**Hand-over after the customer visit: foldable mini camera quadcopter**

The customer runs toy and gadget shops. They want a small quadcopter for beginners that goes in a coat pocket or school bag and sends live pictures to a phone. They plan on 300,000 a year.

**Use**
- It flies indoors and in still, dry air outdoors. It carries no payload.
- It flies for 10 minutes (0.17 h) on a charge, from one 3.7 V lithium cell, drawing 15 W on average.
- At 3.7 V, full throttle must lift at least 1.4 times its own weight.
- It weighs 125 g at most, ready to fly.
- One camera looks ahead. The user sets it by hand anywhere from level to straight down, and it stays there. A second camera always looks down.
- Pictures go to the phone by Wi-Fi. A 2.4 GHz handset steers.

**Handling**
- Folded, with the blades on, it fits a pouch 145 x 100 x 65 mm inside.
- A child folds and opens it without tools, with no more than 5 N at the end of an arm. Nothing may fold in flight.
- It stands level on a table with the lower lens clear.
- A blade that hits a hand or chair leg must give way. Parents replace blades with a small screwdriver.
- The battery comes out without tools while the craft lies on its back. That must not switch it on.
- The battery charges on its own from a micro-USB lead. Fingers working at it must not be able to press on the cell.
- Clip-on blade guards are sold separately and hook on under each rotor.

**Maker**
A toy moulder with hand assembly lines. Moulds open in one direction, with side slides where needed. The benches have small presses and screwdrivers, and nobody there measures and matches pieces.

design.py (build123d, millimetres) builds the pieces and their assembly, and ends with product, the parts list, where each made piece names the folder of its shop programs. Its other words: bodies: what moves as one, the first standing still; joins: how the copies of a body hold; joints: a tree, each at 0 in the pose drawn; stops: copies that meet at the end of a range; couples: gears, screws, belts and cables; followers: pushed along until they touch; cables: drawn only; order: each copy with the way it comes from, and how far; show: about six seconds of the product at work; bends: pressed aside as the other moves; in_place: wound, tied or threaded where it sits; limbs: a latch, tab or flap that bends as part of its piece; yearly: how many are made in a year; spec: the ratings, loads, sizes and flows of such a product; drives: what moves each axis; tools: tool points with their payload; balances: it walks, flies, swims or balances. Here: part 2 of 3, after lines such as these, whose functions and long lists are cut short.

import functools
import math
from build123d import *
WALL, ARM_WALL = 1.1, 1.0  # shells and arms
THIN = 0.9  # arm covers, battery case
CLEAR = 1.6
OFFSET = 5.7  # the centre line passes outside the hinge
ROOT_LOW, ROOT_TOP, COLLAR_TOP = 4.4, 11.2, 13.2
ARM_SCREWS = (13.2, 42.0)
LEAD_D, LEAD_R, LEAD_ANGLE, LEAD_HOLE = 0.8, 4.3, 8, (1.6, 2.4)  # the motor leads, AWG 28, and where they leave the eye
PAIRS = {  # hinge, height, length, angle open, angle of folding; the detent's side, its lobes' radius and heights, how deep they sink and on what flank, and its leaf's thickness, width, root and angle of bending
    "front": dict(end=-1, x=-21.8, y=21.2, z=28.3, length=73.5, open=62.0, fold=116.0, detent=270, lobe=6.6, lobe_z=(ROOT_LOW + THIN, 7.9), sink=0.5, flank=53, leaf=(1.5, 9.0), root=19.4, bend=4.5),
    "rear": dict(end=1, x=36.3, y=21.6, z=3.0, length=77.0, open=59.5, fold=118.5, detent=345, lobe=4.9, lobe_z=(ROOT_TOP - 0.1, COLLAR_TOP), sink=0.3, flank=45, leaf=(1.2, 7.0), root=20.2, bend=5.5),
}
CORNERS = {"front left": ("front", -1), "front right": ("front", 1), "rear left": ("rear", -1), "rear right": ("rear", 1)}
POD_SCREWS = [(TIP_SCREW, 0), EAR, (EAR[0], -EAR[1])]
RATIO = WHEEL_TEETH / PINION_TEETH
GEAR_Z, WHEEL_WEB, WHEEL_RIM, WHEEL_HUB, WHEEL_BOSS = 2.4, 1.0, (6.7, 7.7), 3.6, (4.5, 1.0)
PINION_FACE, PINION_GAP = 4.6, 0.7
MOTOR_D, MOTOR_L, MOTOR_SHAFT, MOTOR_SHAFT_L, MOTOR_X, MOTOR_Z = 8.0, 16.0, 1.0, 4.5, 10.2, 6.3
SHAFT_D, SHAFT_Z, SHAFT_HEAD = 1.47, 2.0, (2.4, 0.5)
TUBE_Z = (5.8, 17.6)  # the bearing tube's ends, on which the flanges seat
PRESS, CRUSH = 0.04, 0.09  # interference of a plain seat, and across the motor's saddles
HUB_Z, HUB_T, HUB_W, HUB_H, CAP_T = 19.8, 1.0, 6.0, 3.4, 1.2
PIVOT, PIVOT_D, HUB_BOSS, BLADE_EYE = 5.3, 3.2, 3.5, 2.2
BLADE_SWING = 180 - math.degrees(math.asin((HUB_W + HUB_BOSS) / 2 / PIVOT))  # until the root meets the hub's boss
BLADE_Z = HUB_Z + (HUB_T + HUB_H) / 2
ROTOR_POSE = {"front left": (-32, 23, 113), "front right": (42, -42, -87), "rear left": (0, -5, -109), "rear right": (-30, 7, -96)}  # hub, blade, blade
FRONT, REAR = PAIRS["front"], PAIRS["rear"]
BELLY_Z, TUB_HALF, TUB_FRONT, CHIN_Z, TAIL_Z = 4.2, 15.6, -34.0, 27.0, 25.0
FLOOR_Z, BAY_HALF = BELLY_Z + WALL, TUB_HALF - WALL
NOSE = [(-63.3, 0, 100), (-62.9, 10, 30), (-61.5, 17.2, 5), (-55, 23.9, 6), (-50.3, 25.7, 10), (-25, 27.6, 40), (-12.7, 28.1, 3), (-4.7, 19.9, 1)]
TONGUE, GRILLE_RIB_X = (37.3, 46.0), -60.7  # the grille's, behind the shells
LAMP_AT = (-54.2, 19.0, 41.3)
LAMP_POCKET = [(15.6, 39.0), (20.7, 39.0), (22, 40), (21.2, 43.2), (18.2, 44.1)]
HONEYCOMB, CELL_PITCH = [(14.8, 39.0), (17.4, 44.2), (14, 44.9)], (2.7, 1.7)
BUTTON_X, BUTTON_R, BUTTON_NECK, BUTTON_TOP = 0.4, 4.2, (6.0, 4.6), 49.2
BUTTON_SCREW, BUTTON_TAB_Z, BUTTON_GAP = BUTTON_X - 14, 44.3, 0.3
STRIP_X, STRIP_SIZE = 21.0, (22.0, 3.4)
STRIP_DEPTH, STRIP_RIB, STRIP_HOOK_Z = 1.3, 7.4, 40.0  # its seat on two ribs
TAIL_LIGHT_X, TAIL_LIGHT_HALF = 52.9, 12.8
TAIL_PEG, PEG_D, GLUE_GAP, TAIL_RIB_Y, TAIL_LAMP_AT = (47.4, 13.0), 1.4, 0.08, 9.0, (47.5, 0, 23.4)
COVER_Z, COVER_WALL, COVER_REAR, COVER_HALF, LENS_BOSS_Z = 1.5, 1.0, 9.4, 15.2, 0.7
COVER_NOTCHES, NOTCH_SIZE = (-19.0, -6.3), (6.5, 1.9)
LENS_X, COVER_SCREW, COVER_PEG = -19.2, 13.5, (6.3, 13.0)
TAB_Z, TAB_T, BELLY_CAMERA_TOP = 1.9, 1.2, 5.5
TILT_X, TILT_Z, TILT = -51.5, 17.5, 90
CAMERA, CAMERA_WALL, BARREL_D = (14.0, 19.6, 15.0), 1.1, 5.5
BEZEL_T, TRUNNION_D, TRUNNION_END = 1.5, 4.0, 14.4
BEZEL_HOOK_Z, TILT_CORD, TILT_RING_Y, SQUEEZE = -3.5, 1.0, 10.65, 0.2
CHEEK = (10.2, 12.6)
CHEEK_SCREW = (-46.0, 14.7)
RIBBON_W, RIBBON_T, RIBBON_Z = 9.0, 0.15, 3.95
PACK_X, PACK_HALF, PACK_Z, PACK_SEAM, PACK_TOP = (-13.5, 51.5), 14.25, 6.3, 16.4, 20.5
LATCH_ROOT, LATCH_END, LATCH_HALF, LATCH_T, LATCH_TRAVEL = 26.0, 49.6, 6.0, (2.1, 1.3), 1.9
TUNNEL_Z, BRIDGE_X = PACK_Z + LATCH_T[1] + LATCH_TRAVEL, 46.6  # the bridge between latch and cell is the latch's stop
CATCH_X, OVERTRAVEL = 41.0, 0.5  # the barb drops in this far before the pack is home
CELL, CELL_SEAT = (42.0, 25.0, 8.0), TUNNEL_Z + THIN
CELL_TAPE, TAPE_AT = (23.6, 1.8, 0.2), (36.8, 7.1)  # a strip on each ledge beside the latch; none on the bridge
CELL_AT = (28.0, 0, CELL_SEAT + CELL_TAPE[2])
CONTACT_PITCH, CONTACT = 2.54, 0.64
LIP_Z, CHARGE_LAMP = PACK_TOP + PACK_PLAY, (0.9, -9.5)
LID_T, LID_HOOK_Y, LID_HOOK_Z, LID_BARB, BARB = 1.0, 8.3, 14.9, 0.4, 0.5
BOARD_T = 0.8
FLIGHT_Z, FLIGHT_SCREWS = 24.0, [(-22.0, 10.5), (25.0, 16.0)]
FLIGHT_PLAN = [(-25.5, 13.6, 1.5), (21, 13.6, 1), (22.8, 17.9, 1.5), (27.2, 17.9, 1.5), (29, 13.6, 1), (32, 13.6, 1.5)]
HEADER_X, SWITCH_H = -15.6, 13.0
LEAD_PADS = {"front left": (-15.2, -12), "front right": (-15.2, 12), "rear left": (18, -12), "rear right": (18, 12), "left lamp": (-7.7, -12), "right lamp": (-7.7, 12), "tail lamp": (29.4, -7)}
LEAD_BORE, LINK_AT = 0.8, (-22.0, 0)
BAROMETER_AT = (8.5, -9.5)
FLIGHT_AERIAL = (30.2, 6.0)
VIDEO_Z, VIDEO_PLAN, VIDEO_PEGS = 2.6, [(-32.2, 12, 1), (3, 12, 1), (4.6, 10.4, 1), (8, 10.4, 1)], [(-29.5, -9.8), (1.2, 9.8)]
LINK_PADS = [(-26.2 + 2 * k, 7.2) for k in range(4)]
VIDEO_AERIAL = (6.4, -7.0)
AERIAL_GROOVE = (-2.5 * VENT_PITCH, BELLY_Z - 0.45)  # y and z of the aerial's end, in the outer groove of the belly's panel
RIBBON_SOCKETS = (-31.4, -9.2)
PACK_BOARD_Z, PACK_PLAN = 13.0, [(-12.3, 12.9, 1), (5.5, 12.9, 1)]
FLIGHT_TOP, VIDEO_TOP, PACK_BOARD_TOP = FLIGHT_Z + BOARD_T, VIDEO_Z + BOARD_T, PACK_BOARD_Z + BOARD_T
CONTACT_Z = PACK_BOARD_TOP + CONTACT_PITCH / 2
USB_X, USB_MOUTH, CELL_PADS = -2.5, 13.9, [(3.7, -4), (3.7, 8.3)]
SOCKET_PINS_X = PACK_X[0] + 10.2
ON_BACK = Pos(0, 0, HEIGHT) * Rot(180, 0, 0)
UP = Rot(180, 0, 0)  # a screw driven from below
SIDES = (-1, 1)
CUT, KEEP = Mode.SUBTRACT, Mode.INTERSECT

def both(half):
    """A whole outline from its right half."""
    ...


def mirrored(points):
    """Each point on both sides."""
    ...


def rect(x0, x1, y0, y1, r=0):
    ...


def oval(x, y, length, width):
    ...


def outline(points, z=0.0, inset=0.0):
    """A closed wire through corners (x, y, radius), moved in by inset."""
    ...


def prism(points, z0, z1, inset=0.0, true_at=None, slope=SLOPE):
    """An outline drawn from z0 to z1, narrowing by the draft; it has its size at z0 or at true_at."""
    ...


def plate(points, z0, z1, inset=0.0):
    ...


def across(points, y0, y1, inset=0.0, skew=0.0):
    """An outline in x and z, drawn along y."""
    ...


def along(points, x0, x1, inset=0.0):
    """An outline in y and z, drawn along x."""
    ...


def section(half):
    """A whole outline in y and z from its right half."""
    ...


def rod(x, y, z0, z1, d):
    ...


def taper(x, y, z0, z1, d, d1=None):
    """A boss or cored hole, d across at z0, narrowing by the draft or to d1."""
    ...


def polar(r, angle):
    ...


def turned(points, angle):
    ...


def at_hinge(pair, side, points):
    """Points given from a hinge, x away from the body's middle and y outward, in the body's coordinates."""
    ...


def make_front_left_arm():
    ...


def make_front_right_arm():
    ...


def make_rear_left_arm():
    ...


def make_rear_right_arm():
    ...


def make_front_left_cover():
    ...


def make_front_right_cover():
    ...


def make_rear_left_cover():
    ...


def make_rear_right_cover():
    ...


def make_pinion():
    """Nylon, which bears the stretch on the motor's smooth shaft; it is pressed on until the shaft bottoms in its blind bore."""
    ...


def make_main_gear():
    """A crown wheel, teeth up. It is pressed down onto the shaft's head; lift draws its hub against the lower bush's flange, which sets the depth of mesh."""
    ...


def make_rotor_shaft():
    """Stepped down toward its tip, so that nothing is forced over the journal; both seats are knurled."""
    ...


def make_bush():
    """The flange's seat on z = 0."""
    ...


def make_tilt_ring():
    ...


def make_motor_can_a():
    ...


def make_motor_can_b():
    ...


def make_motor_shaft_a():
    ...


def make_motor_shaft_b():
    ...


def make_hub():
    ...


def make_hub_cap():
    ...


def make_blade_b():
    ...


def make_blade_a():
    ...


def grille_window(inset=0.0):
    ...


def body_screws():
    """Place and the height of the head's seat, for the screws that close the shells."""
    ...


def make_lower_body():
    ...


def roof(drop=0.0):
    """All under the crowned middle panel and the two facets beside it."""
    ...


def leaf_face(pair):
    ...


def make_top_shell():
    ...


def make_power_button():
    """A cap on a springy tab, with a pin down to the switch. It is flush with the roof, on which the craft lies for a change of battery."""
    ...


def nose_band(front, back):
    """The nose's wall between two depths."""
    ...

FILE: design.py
def make_grille():
    x, y, z = LAMP_AT
    (step, pitch), middle = CELL_PITCH, sum(p[1] for p in HONEYCOMB[::2]) / 2
    cells = [(step * k, middle + pitch * (row + k % 2 / 2)) for k in range(-6, 7) for row in range(-2, 2) if (k % 2 or row > -2) and (abs(k) < 6 or row > -1)]
    hexagon = lambda cy, cz: [(cy + a, cz + b) for a, b in section([(0.85, -0.62), (1.35, 0), (0.85, 0.62)])]
    with BuildPart() as grille:
        add((nose_band(0, 1.6) + (nose_band(0, 4) - plate(rect(-70, -50, -20.5, 20.5), 29, 51))) & grille_window(0.1) & plate(rect(-70, x - 0.9, -30, 30), 29, 51))
        add(nose_band(WALL + 0.15, WALL + 1.25) & along(rect(-9, 9, *TONGUE), -70, -55) - along(rect(-10, 10, 39, 44.9), -70, -55))
        add([(Pos(x - 1, s * y, z) * Rot(0, -90, 0) * taper(0, 0, 0, 8, 5.0, 5.2)) & plate(both(NOSE), 30, 50, 0.7) & grille_window(0.2) for s in SIDES])
        add([Pos(x, s * y, z) * Rot(0, -90, 0) * rod(0, 0, 0, 10, 3 - PRESS) for s in SIDES], mode=CUT)
        floor = plate(both(NOSE), 30, 50, 0.5)
        field = along(section(HONEYCOMB), -66, -58) - floor
        add([along(hexagon(*c), -67, -57) & field for c in cells], mode=CUT)
        add([along([(s * a, b) for a, b in LAMP_POCKET], -66, -54) - floor for s in SIDES], mode=CUT)
    return grille.part


def make_top_light():
    """Two legs snap under the top shell's ribs."""
    x, z = STRIP_RIB + 0.7, STRIP_HOOK_Z - 0.05
    leg = [(x, 51), (x, z), (x - 0.1 - BARB, z), (x - 0.1 - BARB, z - 0.3), (x + 0.2, z - 1.5), (x + WALL, z - 1.5), (x + WALL, 51)]
    with BuildPart() as light:
        add(plate(oval(STRIP_X, 0, *STRIP_SIZE), 40, 52, 0.1) - roof(STRIP_DEPTH))
        add([across([(STRIP_X + s * a, b) for a, b in leg], -1.1, 1.1) for s in SIDES])
        add(roof(-0.15), mode=KEEP)
    return light.part


def tail_lamp_socket():
    """For a 3 mm lamp that shines aft through the bar."""
    return Pos(*TAIL_LAMP_AT) * Rot(0, 90, 0) * (rod(0, 0, 0, 5.5, 3 + GLUE_GAP) + taper(0, 0, 1, 1.3, 3.4, 3))


def make_tail_light():
    (x, _, z), top, foot = TAIL_LAMP_AT, TAIL_Z + 0.2, LIP_Z + WALL
    with BuildPart() as light:
        add(prism(rect(TAIL_LIGHT_X - 1.65, TAIL_LIGHT_X + 1.65, -TAIL_LIGHT_HALF, TAIL_LIGHT_HALF, 0.8), top, PACK_TOP + 0.5))
        fillet(light.edges().group_by(Axis.Z)[0], 0.5)
        add([prism(rect(x + 1, TAIL_LIGHT_X + 1, -2.6, 2.6), top, end) for end in (z - 2.5, z + 2.5)])
        add(tail_lamp_socket(), mode=CUT)
        for px, py in mirrored([TAIL_PEG]):  # its feet are set on the pegs of the bay's lips, with a drop of glue
            plan = [(px - 1.8, -1.8), (TAIL_LIGHT_X, -1.8), (TAIL_LIGHT_X, -0.4), (TAIL_LIGHT_X - 1.9, -0.4), (px + 1.8, 1.8), (px - 1.8, 1.8)]
            add(plate([(a, py + math.copysign(1, py) * b) for a, b in plan], foot, foot + 1.6))
            add(rod(px, py, foot, foot + 1.6, PEG_D + GLUE_GAP), mode=CUT)
    return light.part


# ================================================================ Belly cover and cameras


def trunnion_seat():
    """The two halves are screwed shut on an O-ring round each trunnion; its friction keeps the tilt."""
    step = TILT_RING_Y + 0.6
    return Pos(TILT_X, 0, TILT_Z) * Rot(90, 0, 0) * (rod(0, 0, -13, 13, TRUNNION_D + 0.2) + rod(0, 0, -step, step, TRUNNION_D + 2 * TILT_CORD * (1 - SQUEEZE)))


def cover_skin(inset=0.0):
    top = BELLY_Z + 1
    plan = lambda grow: rect(TUB_FRONT, COVER_REAR + grow, -COVER_HALF - grow / 20, COVER_HALF + grow / 20, 1.2)
    return Solid.make_loft([outline(plan(0), COVER_Z + inset, inset + 0.05), outline(plan(2), top + inset, inset)], ruled=True)


def cover_notches():
    """For the ribbon at the front and the aerial at the rear."""
    return [plate(rect(TUB_FRONT - 2, TUB_FRONT + 2, -RIBBON_W / 2 - 0.4, RIBBON_W / 2 + 0.4), BELLY_Z - 1.1, 10), plate(rect(8.5, 12, -11.9, -9.9), BELLY_Z - 0.9, 10)]


def edge_windows():
    length, width = NOTCH_SIZE
    return [prism(rect(x - length / 2, x + length / 2, s * (COVER_HALF - width), s * (COVER_HALF + 1)), 0, BELLY_Z - COVER_WALL) for x in COVER_NOTCHES for s in SIDES]


CHEEK_TOP = [(TILT_X - 4, TILT_Z), (TILT_X + 8, TILT_Z), (TUB_FRONT - 0.6, 7), (TUB_FRONT - 0.3, BELLY_Z)]


def make_belly_cover():
    with BuildPart() as cover:
        add(cover_skin())
        add(cover_skin(COVER_WALL), mode=CUT)
        add(plate(rect(-40, 20, -20, 20), BELLY_Z, 10), mode=CUT)
        add(cover_notches(), mode=CUT)
        # Ribbed panel, lens boss and vents
        for k in range(-3, 3):
            runs = [(-30.5, 6)] if k in (-3, 2) else [(-30.5, LENS_X - 5.5), (LENS_X + 5.5, 6)]
            add([plate(oval((a + b) / 2, (k + 0.5) * 2.8, b - a, 1.4), COVER_Z - 0.65, COVER_Z + 0.1) for a, b in runs])
        add([plate(oval(x, s * 5.6, 5, 1.1), 0, 3) for x in (-24.5, -13.7, -5.8, 2) for s in SIDES], mode=CUT)
        add([plate(oval(-26.7 + 7.7 * k, s * 11.5, 4.6, 1.3), 0, 3) for k in range(4) for s in SIDES], mode=CUT)
        add([taper(LENS_X, 0, COVER_Z + 0.1, LENS_BOSS_Z, 9.6, 8.8), *(rod(LENS_X, s * 4.7, COVER_Z + 0.1, LENS_BOSS_Z + 0.3, 2.4) for s in SIDES)])
        add([rod(LENS_X, 0, 0, 3, BARREL_D + 0.15), taper(LENS_X, 0, LENS_BOSS_Z, LENS_BOSS_Z + 0.4, 7.2, 6.8), *edge_windows()], mode=CUT)
        # Tab, peg holes, and the video board's pegs and rests
        add(plate(both([(COVER_REAR + 0.1, 2.6), (COVER_SCREW + 2.6, 2.6, 2.5)]), TAB_Z, TAB_Z + TAB_T))
        add(plate(rect(COVER_REAR + 0.2, COVER_SCREW - 2.1, -2.6, 2.6), TAB_Z, BELLY_Z) - cover_skin(COVER_WALL))
        add([rod(x, y, COVER_Z + 0.1, BELLY_Z - 0.3, 4.0) for x, y in mirrored([COVER_PEG])])
        add([rod(x, y, 0, 5, 1.7) for x, y in mirrored([COVER_PEG])] + [rod(COVER_SCREW, 0, 0, 5, CLEAR)], mode=CUT)
        for x, y in VIDEO_PEGS:
            add([rod(x, y, COVER_Z + 0.5, VIDEO_Z + BOARD_T + 0.6, 1.4), rod(x, y, COVER_Z + 0.5, VIDEO_Z, 2.6), rod(x, -y, COVER_Z + 0.5, VIDEO_Z, 2.0)])
        # Cheeks, with the screw ears and the nibs that stop the camera looking straight down
        side = [*CHEEK_TOP, (TUB_FRONT + 0.5, BELLY_Z), (TUB_FRONT + 0.5, COVER_Z), (TUB_FRONT - 2.5, COVER_Z), (TILT_X + 7.5, TILT_Z - 8), (TILT_X + 4.5, TILT_Z - 4), (TILT_X - 4, TILT_Z - 4, 3)]
        for s in SIDES:
            add(across(side, s * 9, s * 14) & prism(rect(-60, -30, s * CHEEK[0], s * CHEEK[1]), TILT_Z, 0))
            add(plate(rect(CHEEK_SCREW[0] - 2.1, CHEEK_SCREW[0] + 2.1, s * (CHEEK[1] - 1), s * (CHEEK_SCREW[1] + 2.1), 1.2), TILT_Z - 1.5, TILT_Z))
            add(rod(CHEEK_SCREW[0], s * CHEEK_SCREW[1], 10, 20, CLEAR), mode=CUT)
            add(plate(rect(TILT_X + CAMERA[2] / 2 - 0.05, TILT_X + 9, s * 6.2, s * (CHEEK[0] + 0.5)), TILT_Z - 7, TILT_Z - 5.7))
        add(trunnion_seat(), mode=CUT)
    return cover.part


CAMERA_PLAN = rect(-CAMERA[2] / 2, CAMERA[2] / 2, -CAMERA[1] / 2, CAMERA[1] / 2, 2.5)


def make_camera_shell():
    """About the tilt axis; it looks along +z."""
    front, back = CAMERA[0] / 2 - BEZEL_T, -CAMERA[0] / 2
    with BuildPart() as shell:
        add([prism(CAMERA_PLAN, 0, front), prism(CAMERA_PLAN, 0, back)])
        add(across([(-9, 9), (9, 9), (9, -2.6), (4.4, back - 0.2, 2), (-4.4, back - 0.2, 2), (-9, -2.6)], -12, 12), mode=KEEP)
        add([camera_room(), *hook_windows()], mode=CUT)
        for s in SIDES:
            add(Rot(-90 * s, 0, 0) * (rod(0, 0, CAMERA[1] / 2 - 0.6, CHEEK[1] + 0.3, TRUNNION_D) + taper(0, 0, CHEEK[1] + 0.2, TRUNNION_END, 5.8, 5.2)))
            add(prism(rect(-3, 3, s * 2.4, s * 3.8), back + 0.5, 1.0))  # behind the camera module
        add(plate(rect(-0.5, 0.5, -RIBBON_W / 2 - 0.3, RIBBON_W / 2 + 0.3), back - 1, 2), mode=CUT)
    return shell.part


def hook_windows():
    """Where the bezel's hooks catch, and can be pressed free."""
    return [prism(rect(-2.2, 2.2, s * 8.2, s * 11), -CAMERA[0] / 2 - 1, BEZEL_HOOK_Z + 0.05) for s in SIDES]


def camera_room(inset=CAMERA_WALL):
    front, back = CAMERA[0] / 2 - BEZEL_T, -CAMERA[0] / 2
    room = plate(CAMERA_PLAN, front - 2, front + 1, inset) + prism(CAMERA_PLAN, front - 2, back + inset, inset)
    return room & across([(-9, 9), (9, 9), (9, -2.6), (4.4, back - 0.2, 2), (-4.4, back - 0.2, 2), (-9, -2.6)], -12, 12, inset)


def make_camera_bezel():
    face = CAMERA[0] / 2
    with BuildPart() as bezel:
        add(plate(CAMERA_PLAN, face - BEZEL_T, face, 0.05))
        fillet(bezel.edges().group_by(Axis.Z)[-1], 0.3)
        add(plate(CAMERA_PLAN, face - BEZEL_T - 1.8, face - BEZEL_T, CAMERA_WALL + 0.05) - plate(CAMERA_PLAN, 0, face, 2 * CAMERA_WALL + 0.05))
        for s in SIDES:  # snap hooks, and the ribs that keep the module from turning
            y, z = CAMERA[1] / 2 - CAMERA_WALL - 0.1, BEZEL_HOOK_Z
            add(prism(rect(-2, 2, s * (y - 1.4), s * y), face - BEZEL_T + 0.1, z - 1.3))
            add(along([(s * a, b) for a, b in ((y - 0.5, z), (y + BARB, z), (y + BARB, z - 0.3), (y - 0.2, z - 1.3), (y - 0.5, z - 1.3))], -1.8, 1.8))
            add(plate(rect(-2, 2, s * 3.6, s * 4.7), face - BEZEL_T - 2, face - BEZEL_T))
        add(plate(rect(-5, 5, -7, 7, 2), face - 0.5, face), mode=CUT)
        add([taper(0, 0, face - 0.6, face - 0.05, 9.2, 8.6), rod(0, 0, face - 0.6, face - 0.25, 11.4)])
        add(rod(0, 0, 0, face, BARREL_D + 0.15), mode=CUT)
    return bezel.part


def camera_module(depth, barrel):
    """Sensor block behind z = 0, lens barrel before it."""
    with BuildPart() as module:
        add([plate(rect(-3.5, 3.5, -3.5, 3.5, 0.3), -depth, 0), rod(0, 0, 0, barrel, BARREL_D)])
        add(taper(0, 0, barrel, barrel - 0.5, 4.2, 1.6), mode=CUT)
    return module.part


def make_nose_camera():
    return camera_module(4.45, 1.4)


def make_belly_camera():
    return camera_module(BELLY_CAMERA_TOP - COVER_Z - COVER_WALL, 1.4)


def ribbon(way, radius):
    with BuildPart() as tail:
        with BuildSketch(Plane.XZ):
            with BuildLine():
                FilletPolyline(*way, radius=radius)
                offset(amount=RIBBON_T / 2)
            make_face()
        extrude(amount=RIBBON_W / 2, both=True)
    return tail.part


def make_ribbon():
    """A loop of slack behind the nose camera's housing."""
    return ribbon([(TILT_X - 0.98, TILT_Z), (TILT_X + 11.2, TILT_Z), (TILT_X + 11.2, 25), (TUB_FRONT - 2.3, 25), (TUB_FRONT - 2.3, RIBBON_Z), (RIBBON_SOCKETS[0] + 1.8, RIBBON_Z)], 1.8)


def make_belly_ribbon():
    """10 long, with a hump of slack. It is plugged in first; the module then drops through the board's window, and the tail stays above the board."""
    x, mouth = LENS_X + 3.5 + RIBBON_T / 2, RIBBON_SOCKETS[1]
    return ribbon([(x, 4.3), (x + 1.2, 4.3), (x + 2.9, PACK_Z), (mouth - 1.2, RIBBON_Z), (mouth + 1.8, RIBBON_Z)], 1.0)


# ================================================================ Battery module

PACK = rect(*PACK_X, -PACK_HALF, PACK_HALF, 1.6)


def tray_skin(inset=0.0):
    bevel = along(section([(PACK_HALF - 1.2, PACK_Z), (PACK_HALF + 1, PACK_Z + 2.2), (PACK_HALF + 1, 25)]), -20, 60, inset)
    return prism(PACK, PACK_SEAM + inset, 0, inset, PACK_SEAM) & bevel


def pack_notches():
    """For the contact socket and the micro-USB B socket."""
    z = PACK_BOARD_Z + BOARD_T - 0.2
    return [plate(rect(-15, -12, -5.2, 5.2), z, 18), plate(rect(USB_X - 4.2, USB_X + 4.2, 12.5, 16), z, 18)]


def lid_windows(end):
    """Where the lid's hooks catch, at the front (-1) or the rear (1)."""
    x = PACK_X[end > 0]
    return [plate(rect(x - 1.1, x + 1.1, s * LID_HOOK_Y - 1.7, s * LID_HOOK_Y + 1.7), LID_HOOK_Z - 1.1, LID_HOOK_Z + 0.05) for s in SIDES]


def latch_tunnel():
    """The latch's room, open below and to the tail."""
    return Plane.YZ * prism(rect(-LATCH_HALF - 1.2, LATCH_HALF + 1.2, 3, TUNNEL_Z), PACK_X[1] + 1, LATCH_ROOT, 0, LATCH_END)


def latch_window():
    """The tunnel's roof is open only where the tongue covers it; ledges roof the slots, and a bridge the tongue's tip."""
    return plate(rect(LATCH_ROOT, BRIDGE_X, -LATCH_HALF - 0.1, LATCH_HALF + 0.1), PACK_Z + THIN, CELL_AT[2] + 1)


def make_battery_case():
    floor, side, barb = PACK_Z + THIN, LATCH_HALF + 1.2 + THIN, CATCH_X - OVERTRAVEL
    with BuildPart() as case:
        add(tray_skin())
        add([tray_skin(THIN), *pack_notches(), *lid_windows(-1), *lid_windows(1)], mode=CUT)
        # The cell is taped to the tunnel's roof and lies on two ribs
        add(prism(rect(LATCH_ROOT - 1.5, PACK_X[1] - 0.5, -side, side), floor - 0.1, CELL_SEAT, 0, CELL_SEAT))
        add([latch_tunnel(), latch_window()], mode=CUT)
        for s in SIDES:
            add(prism(rect(9, LATCH_ROOT - 1, s * (LATCH_HALF - 1), s * LATCH_HALF), floor - 0.1, CELL_AT[2]))
            add([prism(rect(x - 0.5, x + 0.5, s * 10.8, s * 13.6), floor - 0.1, PACK_BOARD_Z) & tray_skin(THIN / 2) for x in (-10, 3.5)])
            add(prism(rect(5.6, 6.8, s * 9.5, s * 13.7), floor - 0.1, PACK_SEAM - 1.5) & tray_skin(THIN / 2))
        # Latch: a tongue with its barb and ribbed thumb pad; about 4 N free it
        tongue = across([(LATCH_ROOT - 0.5, PACK_Z), (LATCH_ROOT - 0.5, PACK_Z + LATCH_T[0]), (LATCH_END, PACK_Z + LATCH_T[1]), (LATCH_END, PACK_Z)], -8, 8)
        add(tongue & (Plane.YZ * prism(rect(-LATCH_HALF, LATCH_HALF, 0, 12), LATCH_ROOT - 1, LATCH_END + 1)))
        add(across([(barb - 3, PACK_Z + 0.1), (barb - 0.7, FLOOR_Z + 0.1), (barb, FLOOR_Z + 0.1), (barb, PACK_Z + 0.1)], -3.5, 3.5))
        add(plate(rect(44.4, LATCH_END, -5, 5), BELLY_Z - 0.05, PACK_Z + 0.1))
        add([plate(oval(LATCH_END - 1.3 * k, 0, 0.5, 8), 3, BELLY_Z + 0.25) for k in (1, 2, 3)], mode=CUT)
    return case.part


def hook_gaps(end):
    """The lid's wall is left out round each hook, so that it bends all the way from the roof."""
    x = PACK_X[end > 0]
    return [plate(rect(x + end, x - end * (WALL + 0.1), s * LID_HOOK_Y - 2.5, s * LID_HOOK_Y + 2.5), PACK_SEAM - 1, PACK_TOP - LID_T) for s in SIDES]


def make_battery_lid():
    with BuildPart() as lid:
        add(prism(PACK, PACK_SEAM, PACK_TOP))
        fillet(lid.edges().group_by(Axis.Z)[-1], 0.7)
        add([plate(PACK, PACK_SEAM, PACK_TOP - LID_T, WALL + 0.05), *hook_gaps(-1), *hook_gaps(1)], mode=CUT)
        add(rod(*CHARGE_LAMP, PACK_SEAM, PACK_TOP, 2), mode=CUT)
        for s in SIDES:
            add([prism(rect(x - 0.6, x + 0.6, s * 11, s * 13.3), PACK_TOP - 0.5, PACK_BOARD_Z + BOARD_T + 0.05) for x in (-10, 3.5)])
            for end, x in zip(SIDES, PACK_X):  # snap hooks: 0.35 of travel on 4.8 of length, 2 % of strain
                face, z, y = THIN + 0.05, LID_HOOK_Z, s * LID_HOOK_Y
                add(prism(rect(x - end * face, x - end * (face + THIN), y - 1.5, y + 1.5), PACK_TOP - 0.5, z - 0.95, true_at=z))
                add(across([(x - end * a, b) for a, b in ((face + 0.3, z), (face - LID_BARB, z), (face - LID_BARB, z - 0.2), (face + 0.1, z - 0.95), (face + 0.3, z - 0.95))], y - 1.4, y + 1.4))
    return lid.part


def make_cell():
    with BuildPart() as cell:
        Box(*CELL, align=(Align.CENTER, Align.CENTER, Align.MIN))
        fillet(cell.edges().filter_by(Axis.X), 2)
    return cell.part


def pad(length, width, thick):
    with BuildPart() as piece:
        with BuildSketch():
            RectangleRounded(length, width, min(1, width / 4))
        extrude(amount=thick)
    return piece.part


BAROMETER_PAD, PULL_TAB = (6, 6, 3), (6, 17, 0.3)


def make_cell_tape():
    return pad(*CELL_TAPE)


def make_barometer_pad():
    return pad(*BAROMETER_PAD)


def make_pull_tab():
    return pad(*PULL_TAB)


# ================================================================ Boards and their bought parts

CONTACTS = [(k - 1.5) * CONTACT_PITCH for k in range(4)]
SWITCH_LEGS = [(BUTTON_X + a * 3.25, b * 2.25) for a in SIDES for b in SIDES]


def board(plan, holes):
    with BuildPart() as part:
        add(plate(both(plan), 0, BOARD_T))
        add([rod(x, y, -1, 2, d) for x, y, d in holes], mode=CUT)
    return part.part


def make_flight_board():
    holes = [(x, y, CLEAR) for x, y in mirrored(FLIGHT_SCREWS)] + [(HEADER_X, y, 1.0) for y in CONTACTS]
    holes += [(x + s, y, LEAD_BORE) for x, y in LEAD_PADS.values() for s in SIDES] + [(LINK_AT[0], y, 0.75) for y in (-3, -1, 1, 3)]
    return board(FLIGHT_PLAN, holes + [(x, y, 1.1) for x, y in SWITCH_LEGS] + [(*FLIGHT_AERIAL, 0.7)])


def make_video_board():
    with BuildPart() as part:
        add(board(VIDEO_PLAN, [(x, y, CLEAR) for x, y in VIDEO_PEGS]))
        add(plate(rect(LENS_X - 3.7, LENS_X + 3.7, -3.7, 3.7, 0.8), -1, 2), mode=CUT)  # keeps the belly camera square
    return part.part


def make_battery_board():
    return board(PACK_PLAN, [(SOCKET_PINS_X, y, 1.0) for y in CONTACTS] + [(x, y, 1.2) for x, y in CELL_PADS])


def square(x, y, z0, z1, side):
    return plate(rect(x - side / 2, x + side / 2, y - side / 2, y + side / 2), z0, z1)


def make_battery_header():
    """Hangs under the flight board; its four pointed pins reach into the bay."""
    z = CONTACT_Z - FLIGHT_Z
    with BuildPart() as header:
        add(plate(rect(-1.9, 1.9, -5.2, 5.2), z - 1.5, 0))
        for y in CONTACTS:
            point = prism(rect(-CONTACT / 2, CONTACT / 2, -CONTACT / 2, CONTACT / 2), 7.3, 7.8, slope=0.4)
            add([square(0, y, 0, 2.2, CONTACT), Pos(0, y, z) * Rot(0, 90, 0) * (square(0, 0, 0, 7.3, CONTACT) + point)])
    return header.part


def make_battery_socket():
    """Its funnelled mouths on x = 0, standing on the battery board."""
    z = CONTACT_PITCH / 2
    with BuildPart() as socket:
        add(plate(rect(0, 8.5, -5.1, 5.1), 0, CONTACT_PITCH))
        for y in CONTACTS:
            add([square(10, y, -2, z + 0.2, 0.4), plate(rect(8, 10, y - 0.2, y + 0.2), z - 0.2, z + 0.2)])
            add(Pos(0, y, z) * Rot(0, 90, 0) * (square(0, 0, 0, 6.5, CONTACT) + prism(rect(-0.85, 0.85, -0.85, 0.85), 0, 0.8, slope=0.7)), mode=CUT)
    return socket.part


def make_usb_socket():
    """Micro-USB B, its mouth on y = 0."""
    shape = section([(2.8, 0), (3.75, 0.9), (3.75, 2.45)])
    with BuildPart() as socket:
        add(across(shape, -5.5, 0))
        add(across(shape, -3.9, 0, 0.3), mode=CUT)
        add(plate(rect(-2.5, 2.5, -4, -1.1), 1.3, 1.9))
    return socket.part


def ph_socket(ways):
    """JST PH, 2 mm pitch, top entry."""
    half = ways + 0.95
    with BuildPart() as socket:
        add(plate(rect(-half, half, -1.7, 2.8), 0, 6))
        add([plate(rect(0.5 - half, half - 0.5, -1.2, 2.3), 1.5, 6), plate(rect(-0.6, 0.6, -2, 0), 2.5, 6)], mode=CUT)
        add([square(2 * k + 1 - ways, 0, -2.4, 0, 0.5) for k in range(ways)])
    return socket.part


def ph_plug(ways):
    half = ways + 0.45 + PRESS / 4
    with BuildPart() as plug:
        add([plate(rect(-half, half, -1.2, 2.3), 1.5, 6.8), plate(rect(-half - 0.45, half + 0.45, -1.7, 2.8), 6.8, 7.7), plate(rect(-0.5, 0.5, -1.7, 0), 3, 6.8)])
    return plug.part


def make_link_socket():
    return ph_socket(4)


def make_link_plug():
    return ph_plug(4)


def make_ribbon_socket():
    """For an 18-way ribbon of 0.5 pitch; its mouth faces -x."""
    z, slot = RIBBON_Z - VIDEO_TOP, RIBBON_T - PRESS / 2
    with BuildPart() as socket:
        add(plate(rect(0, 3.2, -5.75, 5.75), 0, 1.0))
        add(plate(rect(0, 1.9, -RIBBON_W / 2, RIBBON_W / 2), z - slot / 2, z + slot / 2), mode=CUT)
    return socket.part


def make_switch_body():
    with BuildPart() as body:
        add(square(0, 0, 0, 3.5, 6))
        add([plate(rect(x - BUTTON_X - 0.15, x - BUTTON_X + 0.15, y - 0.35, y + 0.35), -3, 1.3) + square(0.92 * (x - BUTTON_X), y, 0.9, 1.3, 0.5) for x, y in SWITCH_LEGS])
        add(rod(0, 0, 2.2, 3.5, 3.7), mode=CUT)
    return body.part


def make_switch_button():
    with BuildPart() as button:
        add(rod(0, 0, 2.7, SWITCH_H, 3.5))
        chamfer(button.edges().group_by(Axis.Z)[-1], 0.15)
    return button.part


def make_lamp():
    with BuildPart() as lamp:
        add([rod(0, 0, 0, 1, 3.8), rod(0, 0, 1, 5.16, 3)])
        fillet(lamp.edges().group_by(Axis.Z)[-1], 1.45)
        add([square(s * 1.25, 0, -4, 0, 0.5) for s in SIDES])
    return lamp.part


def make_tail_lamp():
    return make_lamp()


def screw(length, head, height):
    with BuildPart() as part:
        with BuildSketch(Plane.XZ):
            Polygon((0, -length), (0.15, -length), (0.7, 1.12 - length), (0.7, 0), (head / 2, 0), (head / 2, 0.58 * height), (0.35 * head, height), (0, height), align=None)
        revolve(axis=Axis.Z)
        for angle in (0, 90):  # cross recess
            add(across([(-0.8, height + 0.1), (-0.25, height - 0.7), (0.25, height - 0.7), (0.8, height + 0.1)], -0.16, 0.16).rotate(Axis.Z, angle), mode=CUT)
    return part.part


def make_short_screw():
    return screw(4, 2.7, 1.16)


def make_shell_screw():
    return screw(6, 2.7, 1.16)


def make_hinge_screw():
    return screw(10, 2.7, 1.16)


def make_blade_screw():
    return screw(3.5, 2.5, 0.5)

# ================================================================ Places


def hand(corner):
    """1 where the arm folds anticlockwise and the rotor turns clockwise, seen from above."""
    name, side = CORNERS[corner]
    return PAIRS[name]["end"] * side


def on_arm(corner, x=0.0, y=0.0, z=0.0):
    name, side = CORNERS[corner]
    pair = PAIRS[name]
    angle = side * (pair["open"] if pair["end"] > 0 else 180 - pair["open"])
    return ON_BACK * Pos(pair["x"], side * pair["y"], pair["z"]) * Rot(0, 0, angle) * Pos(x, hand(corner) * y, z)


def on_pod(corner, x=0.0, y=0.0, z=0.0):
    return on_arm(corner, PAIRS[CORNERS[corner][0]]["length"] + x, y - OFFSET, z)


def on_motor(corner, z=0.0):
    return on_pod(corner, -MOTOR_X, 0, MOTOR_Z) * Rot(0, -90, 0) * Pos(0, 0, z)


def on_hub(corner, z=0.0):
    return Pos(on_pod(corner, z=z).position) * Rot(180, 0, 0) * Rot(0, 0, ROTOR_POSE[corner][0])


def on_blade(corner, k):
    return on_hub(corner, BLADE_Z) * Rot(0, 0, 180 * k) * Pos(PIVOT, 0, 0) * Rot(0, 0, ROTOR_POSE[corner][1 + k])


def on_body(x, y, z):
    return ON_BACK * Pos(x, y, z)


def cover_screws(corner):
    return [on_arm(corner, x, -OFFSET, z + 1) for x, z in zip(ARM_SCREWS, (ROOT_LOW, 0))] + [on_pod(corner, x, y) for x, y in POD_SCREWS]


ON_CAMERA = on_body(TILT_X, 0, TILT_Z) * Rot(0, -90, 0)
DIAGONALS = {sign: [c for c in CORNERS if hand(c) == sign] for sign in SIDES}  # 1 takes motors and blades A, -1 takes B
BLADES = {sign: [(c, k) for c in DIAGONALS[sign] for k in (0, 1)] for sign in SIDES}

if __name__ == "__main__":
    can_a, can_b, spindle_a, spindle_b = make_motor_can_a(), make_motor_can_b(), make_motor_shaft_a(), make_motor_shaft_b()
    pinion, gear, shaft, bush = make_pinion(), make_main_gear(), make_rotor_shaft(), make_bush()
    hub, cap, blade_a, blade_b, lamp, tilt_ring = make_hub(), make_hub_cap(), make_blade_a(), make_blade_b(), make_lamp(), make_tilt_ring()
    short_screw, shell_screw, hinge_screw, blade_screw, ribbon_socket = make_short_screw(), make_shell_screw(), make_hinge_screw(), make_blade_screw(), make_ribbon_socket()
    cell_tape = make_cell_tape()
    assembly = Compound(children=[
        ON_BACK * make_lower_body(),  # Lower body-1
        ON_BACK * make_top_shell(),  # Top shell-1
        ON_BACK * make_power_button(),  # Power button-1
        ON_BACK * make_grille(),  # Grille-1
        ON_BACK * make_top_light(),  # Top light-1
        ON_BACK * make_tail_light(),  # Tail light-1
        ON_BACK * make_belly_cover(),  # Belly cover-1
        *[on_body(LAMP_AT[0], s * LAMP_AT[1], LAMP_AT[2]) * Rot(0, -90, 0) * lamp for s in SIDES],  # Lamp
        on_body(*TAIL_LAMP_AT) * Rot(0, 90, 0) * make_tail_lamp(),  # Tail lamp-1
        on_arm("front left") * make_front_left_arm(),  # Front left arm-1
        on_arm("front right") * make_front_right_arm(),  # Front right arm-1
        on_arm("rear left") * make_rear_left_arm(),  # Rear left arm-1
        on_arm("rear right") * make_rear_right_arm(),  # Rear right arm-1
        on_arm("front left") * make_front_left_cover(),  # Front left cover-1
        on_arm("front right") * make_front_right_cover(),  # Front right cover-1
        on_arm("rear left") * make_rear_left_cover(),  # Rear left cover-1
        on_arm("rear right") * make_rear_right_cover(),  # Rear right cover-1
        *[on_motor(c) * can_a for c in DIAGONALS[1]],  # Motor can A
        *[on_motor(c) * can_b for c in DIAGONALS[-1]],  # Motor can B
        *[on_motor(c) * spindle_a for c in DIAGONALS[1]],  # Motor shaft A
        *[on_motor(c) * spindle_b for c in DIAGONALS[-1]],  # Motor shaft B
        *[on_motor(c, -PINION_GAP - PINION_FACE) * pinion for c in CORNERS],  # Pinion
        *[on_pod(c, z=GEAR_Z) * gear for c in CORNERS],  # Main gear
        *[on_pod(c, z=SHAFT_Z) * shaft for c in CORNERS],  # Rotor shaft
        *[on_pod(c, z=z) * Rot(turn, 0, 0) * bush for c in CORNERS for z, turn in zip(TUBE_Z, (0, 180))],  # Bush
        *[on_hub(c, HUB_Z) * hub for c in CORNERS],  # Hub
        *[on_hub(c, HUB_Z + HUB_H) * cap for c in CORNERS],  # Hub cap
        *[on_blade(c, k) * blade_a for c, k in BLADES[1]],  # Blade A
        *[on_blade(c, k) * blade_b for c, k in BLADES[-1]],  # Blade B
        *[on_hub(c, HUB_Z + HUB_H + CAP_T - 0.5) * Pos(s * PIVOT, 0, 0) * blade_screw for c in CORNERS for s in SIDES],  # Blade screw
        *[place * UP * short_screw for c in CORNERS for place in cover_screws(c)],  # Arm screw
        *[on_body(*p) * UP * hinge_screw for p in body_screws()[:4]],  # Hinge screw
        *[on_body(*p) * UP * shell_screw for p in body_screws()[4:]],  # Shell screw
        *[on_body(x, y, TILT_Z - 1.5) * UP * shell_screw for x, y in mirrored([CHEEK_SCREW])],  # Cheek screw
        on_body(COVER_SCREW, 0, TAB_Z) * UP * short_screw,  # Cover screw-1
        on_body(BUTTON_SCREW, 0, BUTTON_TAB_Z) * UP * short_screw,  # Button screw-1
        *[on_body(x, y, FLIGHT_TOP) * short_screw for x, y in mirrored(FLIGHT_SCREWS)],  # Board screw
        ON_CAMERA * make_camera_shell(),  # Camera shell-1
        ON_CAMERA * make_camera_bezel(),  # Camera bezel-1
        *[ON_CAMERA * Pos(0, s * TILT_RING_Y, 0) * Rot(90, 0, 0) * tilt_ring for s in SIDES],  # Tilt ring
        ON_CAMERA * Pos(0, 0, CAMERA[0] / 2 - BEZEL_T) * make_nose_camera(),  # Nose camera-1
        ON_BACK * make_ribbon(),  # Camera ribbon-1
        on_body(LENS_X, 0, COVER_Z + COVER_WALL) * UP * make_belly_camera(),  # Belly camera-1
        ON_BACK * make_belly_ribbon(),  # Belly ribbon-1
        on_body(0, 0, VIDEO_Z) * make_video_board(),  # Video board-1
        *[on_body(x, 0, VIDEO_TOP) * ribbon_socket for x in RIBBON_SOCKETS],  # Ribbon socket
        on_body(0, 0, FLIGHT_Z) * make_flight_board(),  # Flight board-1
        on_body(HEADER_X, 0, FLIGHT_Z) * make_battery_header(),  # Battery header-1
        on_body(*LINK_AT, FLIGHT_TOP) * Rot(0, 0, -90) * make_link_socket(),  # Link socket-1
        on_body(*LINK_AT, FLIGHT_TOP) * Rot(0, 0, -90) * make_link_plug(),  # Link plug-1
        on_body(BUTTON_X, 0, FLIGHT_TOP) * make_switch_body(),  # Switch body-1
        on_body(BUTTON_X, 0, FLIGHT_TOP) * make_switch_button(),  # Switch button-1
        on_body(*BAROMETER_AT, FLIGHT_TOP) * make_barometer_pad(),  # Barometer pad-1
        ON_BACK * make_battery_case(),  # Battery case-1
        ON_BACK * make_battery_lid(),  # Battery lid-1
        on_body(*CELL_AT) * make_cell(),  # Cell-1
        *[on_body(TAPE_AT[0], s * TAPE_AT[1], CELL_SEAT) * cell_tape for s in SIDES],  # Cell tape
        on_body(0, 0, PACK_BOARD_Z) * make_battery_board(),  # Battery board-1
        on_body(PACK_X[0] + 0.2, 0, PACK_BOARD_TOP) * make_battery_socket(),  # Battery socket-1
        on_body(USB_X, USB_MOUTH, PACK_BOARD_TOP) * make_usb_socket(),  # USB socket-1
        on_body(LATCH_END - 0.2, 0, BELLY_Z - 0.05 - PULL_TAB[2]) * make_pull_tab(),  # Pull tab-1
    ])


# ================================================================ Product


def spot(place):
    return [round(v, 3) for v in place.position]


def way(place, *direction):
    return [round(v, 4) for v in (place * Pos(*direction)).position - place.position]


def copies(name, first, count=1):
    return [f"{name}-{first + k}" for k in range(count)]


def made(folder, material="ABS", finish="#1c1d20 plastic", **more):
    return {"folder": folder, "material": material, "finish": finish, **more}


def bought(name, material, finish, grams, **more):
    return {"bought": name, "material": material, "finish": finish, "grams": grams, **more}


def cable(d, finish, points):
    """points: (body, place) along its way."""
    p = [place.position for _, place in points]
    heading = lambda k: ((p[min(k + 1, len(p) - 1)] - p[k]).normalized() if k < len(p) - 1 else Vector()) + ((p[k] - p[k - 1]).normalized() if k else Vector())
    return {"d": d, "finish": finish, "through": [[body, spot(place), [round(v, 3) for v in heading(k).normalized()]] for k, (body, place) in enumerate(points)]}


def in_body(*points):
    return [("frame", on_body(*p)) for p in points]


def onto_pad(name, s):
    """Down into one of a pair of plated holes; -1 is plus."""
    x, y = LEAD_PADS[name]
    return [(x + s, y, FLIGHT_TOP + 3), (x + s, y, FLIGHT_TOP)]


def motor_lead(corner, s):
    """From the motor's cap, along the arm and up through the eye, with a loop of slack to the flight board."""
    name, side = CORNERS[corner]
    pair, end, link = PAIRS[name], -MOTOR_X - MOTOR_L, f"{corner} arm"
    pod = [(end + 0.3, 1.6, MOTOR_Z + s), (end - 1.5, 1.9, MOTOR_Z + 0.8 * s)]
    beam = [(ARM_SCREWS[1], -2.6, 7.0 + 0.4 * s), (ARM_SCREWS[0] + 4, -2.2, 8.4 + 0.4 * s), (9, -1.7, 8.0 + 0.4 * s), (*polar(LEAD_R + 1.3, LEAD_ANGLE - 4 + 2 * s), 8.2 + 0.4 * s)]
    eye = [(*polar(LEAD_R + 0.1, LEAD_ANGLE + 5 * s), z) for z in (ROOT_TOP - 1.0, COLLAR_TOP - 0.8)]
    z = pair["z"] + COLLAR_TOP + 1.2 + 0.4 * s
    if name == "front":
        loop = [(-0.8, 4.3, z - 0.4), (-4.2, 3.6, z - 0.2), (-5.2, 0, z), (-6.2, -4, z - 1), (-6.8, -7.5, z - 5)]
    else:
        loop = [(-0.8, 4.2, z - 0.4), (-4.2, 3.5, z - 0.2), (-5.2, 0, z + 1), (-5.2, -2.8, z + 6), (-4, -5.6, 24), (-6, -7.5, 29), (-12, -9.5, 31 + 0.4 * s)]
    body = [(*at_hinge(pair, side, [p[:2]])[0], p[2]) for p in loop]
    return [(link, on_pod(corner, *p)) for p in pod] + [(link, on_arm(corner, *p)) for p in beam + eye] + in_body(*body, *onto_pad(corner, s))


MOTOR = "coreless motor 8 x 16, shaft 1, 3.7 V, 48000 rpm, 0.55 ohm, 1.6 A loaded, 6.7 A stalled, "
MOTORS = {"A": MOTOR + "anticlockwise (white and black leads)", "B": MOTOR + "clockwise (red and blue leads)"}  # seen on the shaft's end, with white or red on plus
SWITCH = "push switch for boards, 6 mm square, long stem, 2.5 N"
FRONT_CAMERA = "camera module 720p with JPEG output, 7 x 7, with its ribbon"
RIBBON = "flat flexible cable, 18 ways, 0.5 pitch"
ROTOR_RPM, BUTTON_PUSH = 7400, 2.75
LATCH_PUSH = round(math.degrees(math.atan(LATCH_TRAVEL / (LATCH_END - LATCH_ROOT))), 1)
ABOVE, BELOW, AFT, FORE = way(ON_BACK, 0, 0, 1), way(ON_BACK, 0, 0, -1), [1, 0, 0], [-1, 0, 0]
ARM_NAME = {c: c.capitalize() + " arm-1" for c in CORNERS}
COVER_NAME = {c: c.capitalize() + " cover-1" for c in CORNERS}
BLADE_NAME = {key: f"Blade {'A' if sign > 0 else 'B'}-{k + 1}" for sign in SIDES for k, key in enumerate(BLADES[sign])}
MOTOR_NAME = {c: f"{'A' if sign > 0 else 'B'}-{k + 1}" for sign in SIDES for k, c in enumerate(DIAGONALS[sign])}
BATTERY = ["Battery case-1", "Battery lid-1", "Cell-1", "Cell tape-1", "Cell tape-2", "Battery board-1", "Battery socket-1", "USB socket-1", "Pull tab-1"]


def put(names, source=ABOVE, travel=40):
    return {"put": [names] if isinstance(names, str) else names, "from": source, "travel": travel}


bodies = {"frame": ["Lower body-1"], "camera": ["Camera shell-1", "Camera bezel-1", "Nose camera-1"], "battery": BATTERY, "switch": ["Switch button-1"]}
joins, joints, stops, couples, drives, limbs, followers, cables, arm_groups = [], [], [], [], [], [], [], [], []
for n, (c, (name, side)) in enumerate(CORNERS.items(), 1):
    pair, link, cover, outward = PAIRS[name], ARM_NAME[c], COVER_NAME[c], way(on_arm(c), 1, 0, 0)
    bushes, screws, blade_screws = copies("Bush", 2 * n - 1, 2), copies("Arm screw", 5 * n - 4, 5), copies("Blade screw", 2 * n - 1, 2)
    motor = [f"Motor can {MOTOR_NAME[c]}", f"Motor shaft {MOTOR_NAME[c]}"]
    bodies[f"{c} arm"] = [link, cover, motor[0], *bushes, *screws]
    bodies[f"{c} motor"] = [motor[1], f"Pinion-{n}"]
    bodies[f"{c} rotor"] = [f"Rotor shaft-{n}", f"Main gear-{n}", f"Hub-{n}", f"Hub cap-{n}", *blade_screws]
    joins += [[part, link, "press"] for part in bushes]
    joins += [[f"Pinion-{n}", motor[1], "press"], [f"Main gear-{n}", f"Rotor shaft-{n}", "press"], [f"Hub-{n}", f"Rotor shaft-{n}", "press"]]
    joints += [  # open or folded, the top shell's leaf holds an arm on its stop
        {"name": f"{c} fold", "type": "hinge", "on": "frame", "moves": f"{c} arm", "at": spot(on_arm(c, z=8)), "axis": way(ON_BACK, 0, 0, hand(c)), "range": [0, pair["fold"]], "holds_by": ["Top shell-1", link]},
        {"name": f"{c} rotor", "type": "hinge", "on": f"{c} arm", "moves": f"{c} rotor", "at": spot(on_pod(c, z=11)), "axis": ABOVE},
        {"name": f"{c} motor", "type": "hinge", "on": f"{c} arm", "moves": f"{c} motor", "at": spot(on_motor(c, 5)), "axis": outward}]
    for k in (0, 1):
        bodies[f"{c} blade {k + 1}"] = [BLADE_NAME[c, k]]
        swing = [round(s * BLADE_SWING - ROTOR_POSE[c][1 + k], 1) for s in SIDES]
        joints.append({"name": f"{c} blade {k + 1}", "type": "hinge", "on": f"{c} rotor", "moves": f"{c} blade {k + 1}", "at": spot(on_blade(c, k)), "axis": ABOVE,
                       "range": swing, "holds_by": "load", "after": {f"{c} blade {2 - k}": -ROTOR_POSE[c][2 - k]}})
        stops += [{"joint": f"{c} blade {k + 1}", "at": at, "between": [BLADE_NAME[c, k], f"Hub-{n}"]} for at in swing]
    stops += [{"joint": f"{c} fold", "at": at, "between": [link, "Lower body-1"]} for at in (0, pair["fold"])]
    couples.append({"follows": f"{c} motor", "drive": f"{c} rotor", "ratio": -RATIO, "between": [f"Pinion-{n}", f"Main gear-{n}"]})
    # At 3.7 V: 7400 rpm, 4.6 mN m and 45 g of thrust. In hover: 5900 rpm and 2.9 mN m
    drives.append({"joint": f"{c} rotor", "by": motor, "rated": 0.0035, "peak": 0.0055, "speed": ROTOR_RPM * 6, "brake": False})
    (thick, width), r, root = pair["leaf"], leaf_face(pair), pair["z"] + pair["root"]
    *leaf, middle, out = at_hinge(pair, side, turned([*mirrored((r + x, width / 2 + 0.25) for x in (-0.25, thick + 0.25)), (r + thick / 2, 0), (r + thick / 2 + 1, 0)], pair["detent"]))
    limbs.append({"name": f"{c} detent", "of": "Top shell-1", "box": [[f(p[0] for p in leaf), f(p[1] for p in leaf), z] for f, z in ((min, pair["z"] + pair["lobe_z"][0]), (max, root))],
                  "at": spot(on_body(*middle, root)), "axis": way(ON_BACK, out[1] - middle[1], middle[0] - out[0], 0), "range": [0, pair["bend"]]})
    followers.append({"joint": f"{c} detent", "between": [f"{c} detent", link], "toward": -1})
    cables += [cable(LEAD_D, f"{colour} pvc", motor_lead(c, s)) for s, colour in zip(SIDES, ("white", "black") if hand(c) > 0 else ("red", "blue"))]
    arm_groups += [
        {"group": f"{c} drive", "steps": [{"put": motor}, put(f"Pinion-{n}", outward, 6)]},
        {"group": f"{c} spindle", "steps": [{"put": [f"Rotor shaft-{n}"]}, put(f"Main gear-{n}", ABOVE, 28)]},
        {"group": c, "steps": [{"put": [link]}, put(bushes[0], BELOW, 8), put(bushes[1], ABOVE, 6), put(f"@{c} drive", BELOW, 22), put(f"@{c} spindle", BELOW, 28), put(f"Hub-{n}", ABOVE, 8),
                               put(cover, BELOW, 10), put(screws, BELOW, 8),
                               put([BLADE_NAME[c, k] for k in (0, 1)], ABOVE, 6), put(f"Hub cap-{n}", ABOVE, 5), put(blade_screws, ABOVE, 6)]}]


def rotors(turn, swing):
    """All four rotors, each at its own angle of hub, and their blades, each at its own swing."""
    pose = {f"{c} rotor": turn(c) - ROTOR_POSE[c][0] for c in CORNERS}
    return pose | {f"{c} blade {k + 1}": swing(c, k) - ROTOR_POSE[c][1 + k] for c in CORNERS for k in (0, 1)}


def hub_across(c):
    """The hub square to its arm, turned a little so that both blades trail clear of the body."""
    name, side = CORNERS[c]
    return side * (90 - PAIRS[name]["end"] * (90 - PAIRS[name]["open"])) + 90 + hand(c) * 7


STOWED = rotors(hub_across, lambda c, k: 90 - 180 * k)
SPREAD = rotors(lambda c: ROTOR_POSE[c][0], lambda c, k: 0)
REAR_FOLDED = {f"{c} fold": REAR["fold"] for c in CORNERS if "rear" in c}
FRONT_FOLDED = {f"{c} fold": FRONT["fold"] for c in CORNERS if "front" in c}
for joint in joints:
    if joint["name"].endswith("fold"):  # blades first, then the rear arms, then the front ones
        joint["after"] = STOWED | (REAR_FOLDED if "front" in joint["name"] else {})

joints += [
    {"name": "camera tilt", "type": "hinge", "on": "frame", "moves": "camera", "at": spot(ON_CAMERA), "axis": way(ON_BACK, 0, -1, 0), "range": [0, TILT], "holds_by": ["Tilt ring-1", "Camera shell-1"]},  # by both rings
    {"name": "battery", "type": "slide", "on": "frame", "moves": "battery", "at": spot(on_body(20, 0, 12)), "axis": AFT, "range": [0, 68], "comes_out": True, "after": {"latch": LATCH_PUSH}, "holds_by": ["Battery case-1", "Lower body-1"]},
    {"name": "switch", "type": "slide", "on": "frame", "moves": "switch", "at": spot(on_body(BUTTON_X, 0, FLIGHT_TOP + 3)), "axis": BELOW, "range": [0, 0.25], "holds_by": "hand"}]  # its own dome springs it back
stops += [{"joint": "camera tilt", "at": 0, "between": ["Camera bezel-1", "Lower body-1"]}, {"joint": "camera tilt", "at": TILT, "between": ["Camera bezel-1", "Belly cover-1"]},
          {"joint": "battery", "at": 0, "between": ["Battery case-1", "Lower body-1"]}, {"joint": "latch", "at": LATCH_PUSH, "between": ["latch", "Battery case-1"]}]
limbs += [
    {"name": "latch", "of": "Battery case-1", "box": [[LATCH_ROOT, -LATCH_HALF - 0.4, 3], [LATCH_END + 0.4, LATCH_HALF + 0.4, PACK_Z + LATCH_T[0] + 0.3]], "at": spot(on_body(LATCH_ROOT, 0, PACK_Z + LATCH_T[0] / 2)), "axis": way(ON_BACK, 0, -1, 0), "range": [0, LATCH_PUSH], "with": ["Pull tab-1"]},
    {"name": "button", "of": "Power button-1", "box": [[BUTTON_SCREW + 2.5, -5, 36], [BUTTON_X + BUTTON_NECK[0] + 0.5, 5, 51]], "at": spot(on_body(BUTTON_SCREW + 2.5, 0, BUTTON_TAB_Z + WALL / 2)), "axis": way(ON_BACK, 0, 1, 0), "range": [0, BUTTON_PUSH]}]
followers.append({"joint": "switch", "between": ["Switch button-1", "button"], "toward": -1})
joins += [["Top light-1", "Top shell-1", "snap"], ["Camera bezel-1", "Camera shell-1", "snap"],
          ["Battery lid-1", "Battery case-1", "snap"], *([tape, part, "glue"] for tape in copies("Cell tape", 1, 2) for part in ("Battery case-1", "Cell-1")), ["Pull tab-1", "Battery case-1", "glue"],
          ["Barometer pad-1", "Flight board-1", "glue"], ["Link plug-1", "Link socket-1", "press"], ["Battery socket-1", "Battery board-1", "solder"], ["USB socket-1", "Battery board-1", "solder"]]
joins += [[part, "Grille-1", "press"] for part in copies("Lamp", 1, 2)] + [["Tail lamp-1", "Tail light-1", "glue"], ["Tail light-1", "Lower body-1", "glue"]]
# The link plug and the ribbons are kept by their sprung contacts
joins += [[part, "Video board-1", "solder"] for part in copies("Ribbon socket", 1, 2)] + [["Camera ribbon-1", "Ribbon socket-1", "press"], ["Belly ribbon-1", "Ribbon socket-2", "press"]]
joins += [[part, "Flight board-1", "solder"] for part in ("Link socket-1", "Battery header-1", "Switch body-1")]

# Supply rails
#   VBAT  3.2 to 4.2 V, 3.4 A in hover and 6.8 A at full throttle: cell, protection switches on the battery board, two contacts a pole, flight board.
#         The controller trims the throttle before the rail sags under 3.2 V, and lands when the cell no longer lifts it at that
#   +3V0  60 mA: regulator on the flight board, for the controller, inertial sensor, barometer and receiver
#   +3V3  3.05 to 3.3 V, 450 mA at most: step-down converter on the video board, from VBAT by the link lead, for its Wi-Fi chip and the +2V8 regulator (60 mA) of the two cameras
#   VBUS  5 V, 0.25 A: micro-USB socket and charger on the battery board
# Motors: MOSFETs Q1 to Q4 (5 A, 20 A in pulses) with flyback diodes, each by a pair of leads through the arm that are soldered into the flight board
#   A motor takes 1.6 A at full throttle and would take 6.7 A stalled. The controller reads a shunt under each MOSFET, trims the pulses to 2 A a motor
#   and 7.5 A in all, and stops all four when one stays at its limit for 0.3 s. The pack's own protection is for short circuits
# White lamps and tail lamp: 10 mA each from Q5, by soldered pairs of leads. The strip's blue lamps, sensors and power switch sit on the flight board
# Cameras: ribbons to the video board. Stop: a radio command; pull-downs keep the four gates off in reset. No brakes, encoders or fan
for lead, colour in zip(SIDES, ("red", "black")):
    for s, name in zip(SIDES, ("left lamp", "right lamp")):
        x, y, z = LAMP_AT
        cables.append(cable(0.6, f"{colour} pvc", in_body((x + 4, s * y, z + 1.25 * lead), (x + 9, s * (y - 3), z + 0.8 * lead), (-30, s * 8, 40 + 0.4 * lead), (-14, s * 8, 35 + 0.4 * lead), *onto_pad(name, lead))))
    x, y, z = TAIL_LAMP_AT
    cables.append(cable(0.6, f"{colour} pvc", in_body((x - 4, y, z - 1.25 * lead), (x - 8, y - 1, z + 1.5 - lead), (x - 13, y - 4, z + 6 - 0.5 * lead), *onto_pad("tail lamp", lead))))
for (x, y), way_y, colour in zip(LINK_PADS, (3, 1, -1, -3), ("red", "yellow", "white", "black")):
    cables.append(cable(0.6, f"{colour} pvc", in_body((x, y, VIDEO_Z + BOARD_T), (x, y - 0.8, 7), (-27.5, way_y, 18), (-28.5, way_y, 31), (-25.5, way_y, 37), (LINK_AT[0] + 0.5, way_y, FLIGHT_TOP + 10.5), (LINK_AT[0] + 0.5, way_y, FLIGHT_TOP + 7.7))))
for (x, y), colour in zip(CELL_PADS, ("red", "black")):
    cables.append(cable(1.4, f"{colour} silicone", [("battery", on_body(*p)) for p in ((CELL_AT[0] - CELL[0] / 2, y, 15.6), (x + 1.2, y, 15.6), (x, y, PACK_BOARD_TOP))]))
cables += [  # the two aerials, each a quarter wave of 2.4 GHz, 30 long, whose far ends lie free
    cable(0.6, "white pvc", in_body((*FLIGHT_AERIAL, FLIGHT_TOP), (31, 6, 29), (35, 6, 33), (44, 2, 34), (50, -6, 34))),
    cable(0.6, "grey pvc", in_body((*VIDEO_AERIAL, VIDEO_Z + BOARD_T), (7.2, -8.2, 3.8), (8.8, -10.3, 3.8), (11.5, -11.5, 3.8), (16, -12.8, 3.5), (22.2, -9.7, 3.05),
                                   (25.2, -8.3, 3.05), (28, *AERIAL_GROOVE), (33, *AERIAL_GROOVE)))]


def running(turns):
    return {f"{c} rotor": -hand(c) * 360 * turns for c in CORNERS}


product = {
    "name": "Folding mini camera quadcopter",
    "yearly": 300000,
    "pieces": {
        "Lower body": made("lower_body"), "Top shell": made("top_shell"), "Power button": made("power_button"), "Grille": made("grille"), "Belly cover": made("belly_cover"),
        "Top light": made("top_light", "PC", "#2f62e0 plastic"), "Tail light": made("tail_light", "PC", "#2f62e0 plastic"),
        **{f"{c.capitalize()} {part}": made(f"{c} {part}".replace(" ", "_")) for c in CORNERS for part in ("arm", "cover")},
        "Hub": made("hub"), "Hub cap": made("hub_cap"), "Blade A": made("blade_a", "PP"), "Blade B": made("blade_b", "PP"),
        "Pinion": made("pinion", "PA6", "white plastic"), "Main gear": made("main_gear", "acetal (POM)", "white plastic"),
        "Rotor shaft": made("rotor_shaft", "stainless steel 304", "steel"),
        "Camera shell": made("camera_shell"), "Camera bezel": made("camera_bezel"),
        "Battery case": made("battery_case"), "Battery lid": made("battery_lid"),
        "Cell tape": made("cell_tape", "PET", "clear"), "Barometer pad": made("barometer_pad", "foam", "dark grey foam"), "Pull tab": made("pull_tab", "PET", "clear"),
        "Flight board": made("flight_board", "FR4", "green"), "Video board": made("video_board", "FR4", "dark blue"), "Battery board": made("battery_board", "FR4", "green"),
        **{f"Motor can {kind}": bought(name, "steel, nickel plated", "nickel", 3.1) for kind, name in MOTORS.items()},
        **{f"Motor shaft {kind}": bought(name, "stainless steel", "steel", 0.1) for kind, name in MOTORS.items()},
        "Bush": bought("flanged sintered bronze bush 1.5 x 3 x 2.5, flange 4 x 0.5", "sintered bronze", "bronze", 0.1),
        "Cell": bought("lithium polymer pouch cell 802540, 3.7 V, 750 mAh, 15 C, leads", "foil pouch, lithium polymer", "silver foil", 16),
        "Nose camera": bought(FRONT_CAMERA, "plastic and glass", "black plastic", 0.35),
        "Camera ribbon": bought(RIBBON, "polyimide", "#d9701a plastic", 0.1, flexible=True), "Belly ribbon": bought(RIBBON + ", short", "polyimide", "#d9701a plastic", 0.02, flexible=True),
        "Belly camera": bought("camera module VGA with JPEG output, 7 x 7, with its ribbon", "plastic and glass", "black plastic", 0.25),
        "Lamp": {"bought": "LED 3", "finish": "clear"}, "Tail lamp": {"bought": "LED 3", "finish": "clear"}, "Tilt ring": {"bought": "ORING 4x1", "finish": "black rubber"},
        "Battery header": bought("right-angle pin header, 4 ways, 2.54 pitch, raised, 4 A a pin", "nylon, brass pins", "black plastic", 0.5),
        "Battery socket": bought("right-angle pin socket, 4 ways, 2.54 pitch, 4 A a pin", "nylon, brass contacts", "black plastic", 0.3),
        "Ribbon socket": bought("ribbon socket, 18 ways, 0.5 pitch, 1 mm high", "nylon, brass contacts", "white plastic", 0.06),
        "USB socket": bought("micro-USB B socket", "stainless steel", "steel", 0.2),
        "Link socket": bought("JST PH socket, 4 ways, 2 A", "nylon, brass pins", "white plastic", 0.18), "Link plug": bought("JST PH plug, 4 ways, 2 A", "nylon, brass contacts", "white plastic", 0.15),
        "Switch body": bought(SWITCH, "pa6", "black plastic", 0.25), "Switch button": bought(SWITCH, "pom", "grey plastic", 0.13),
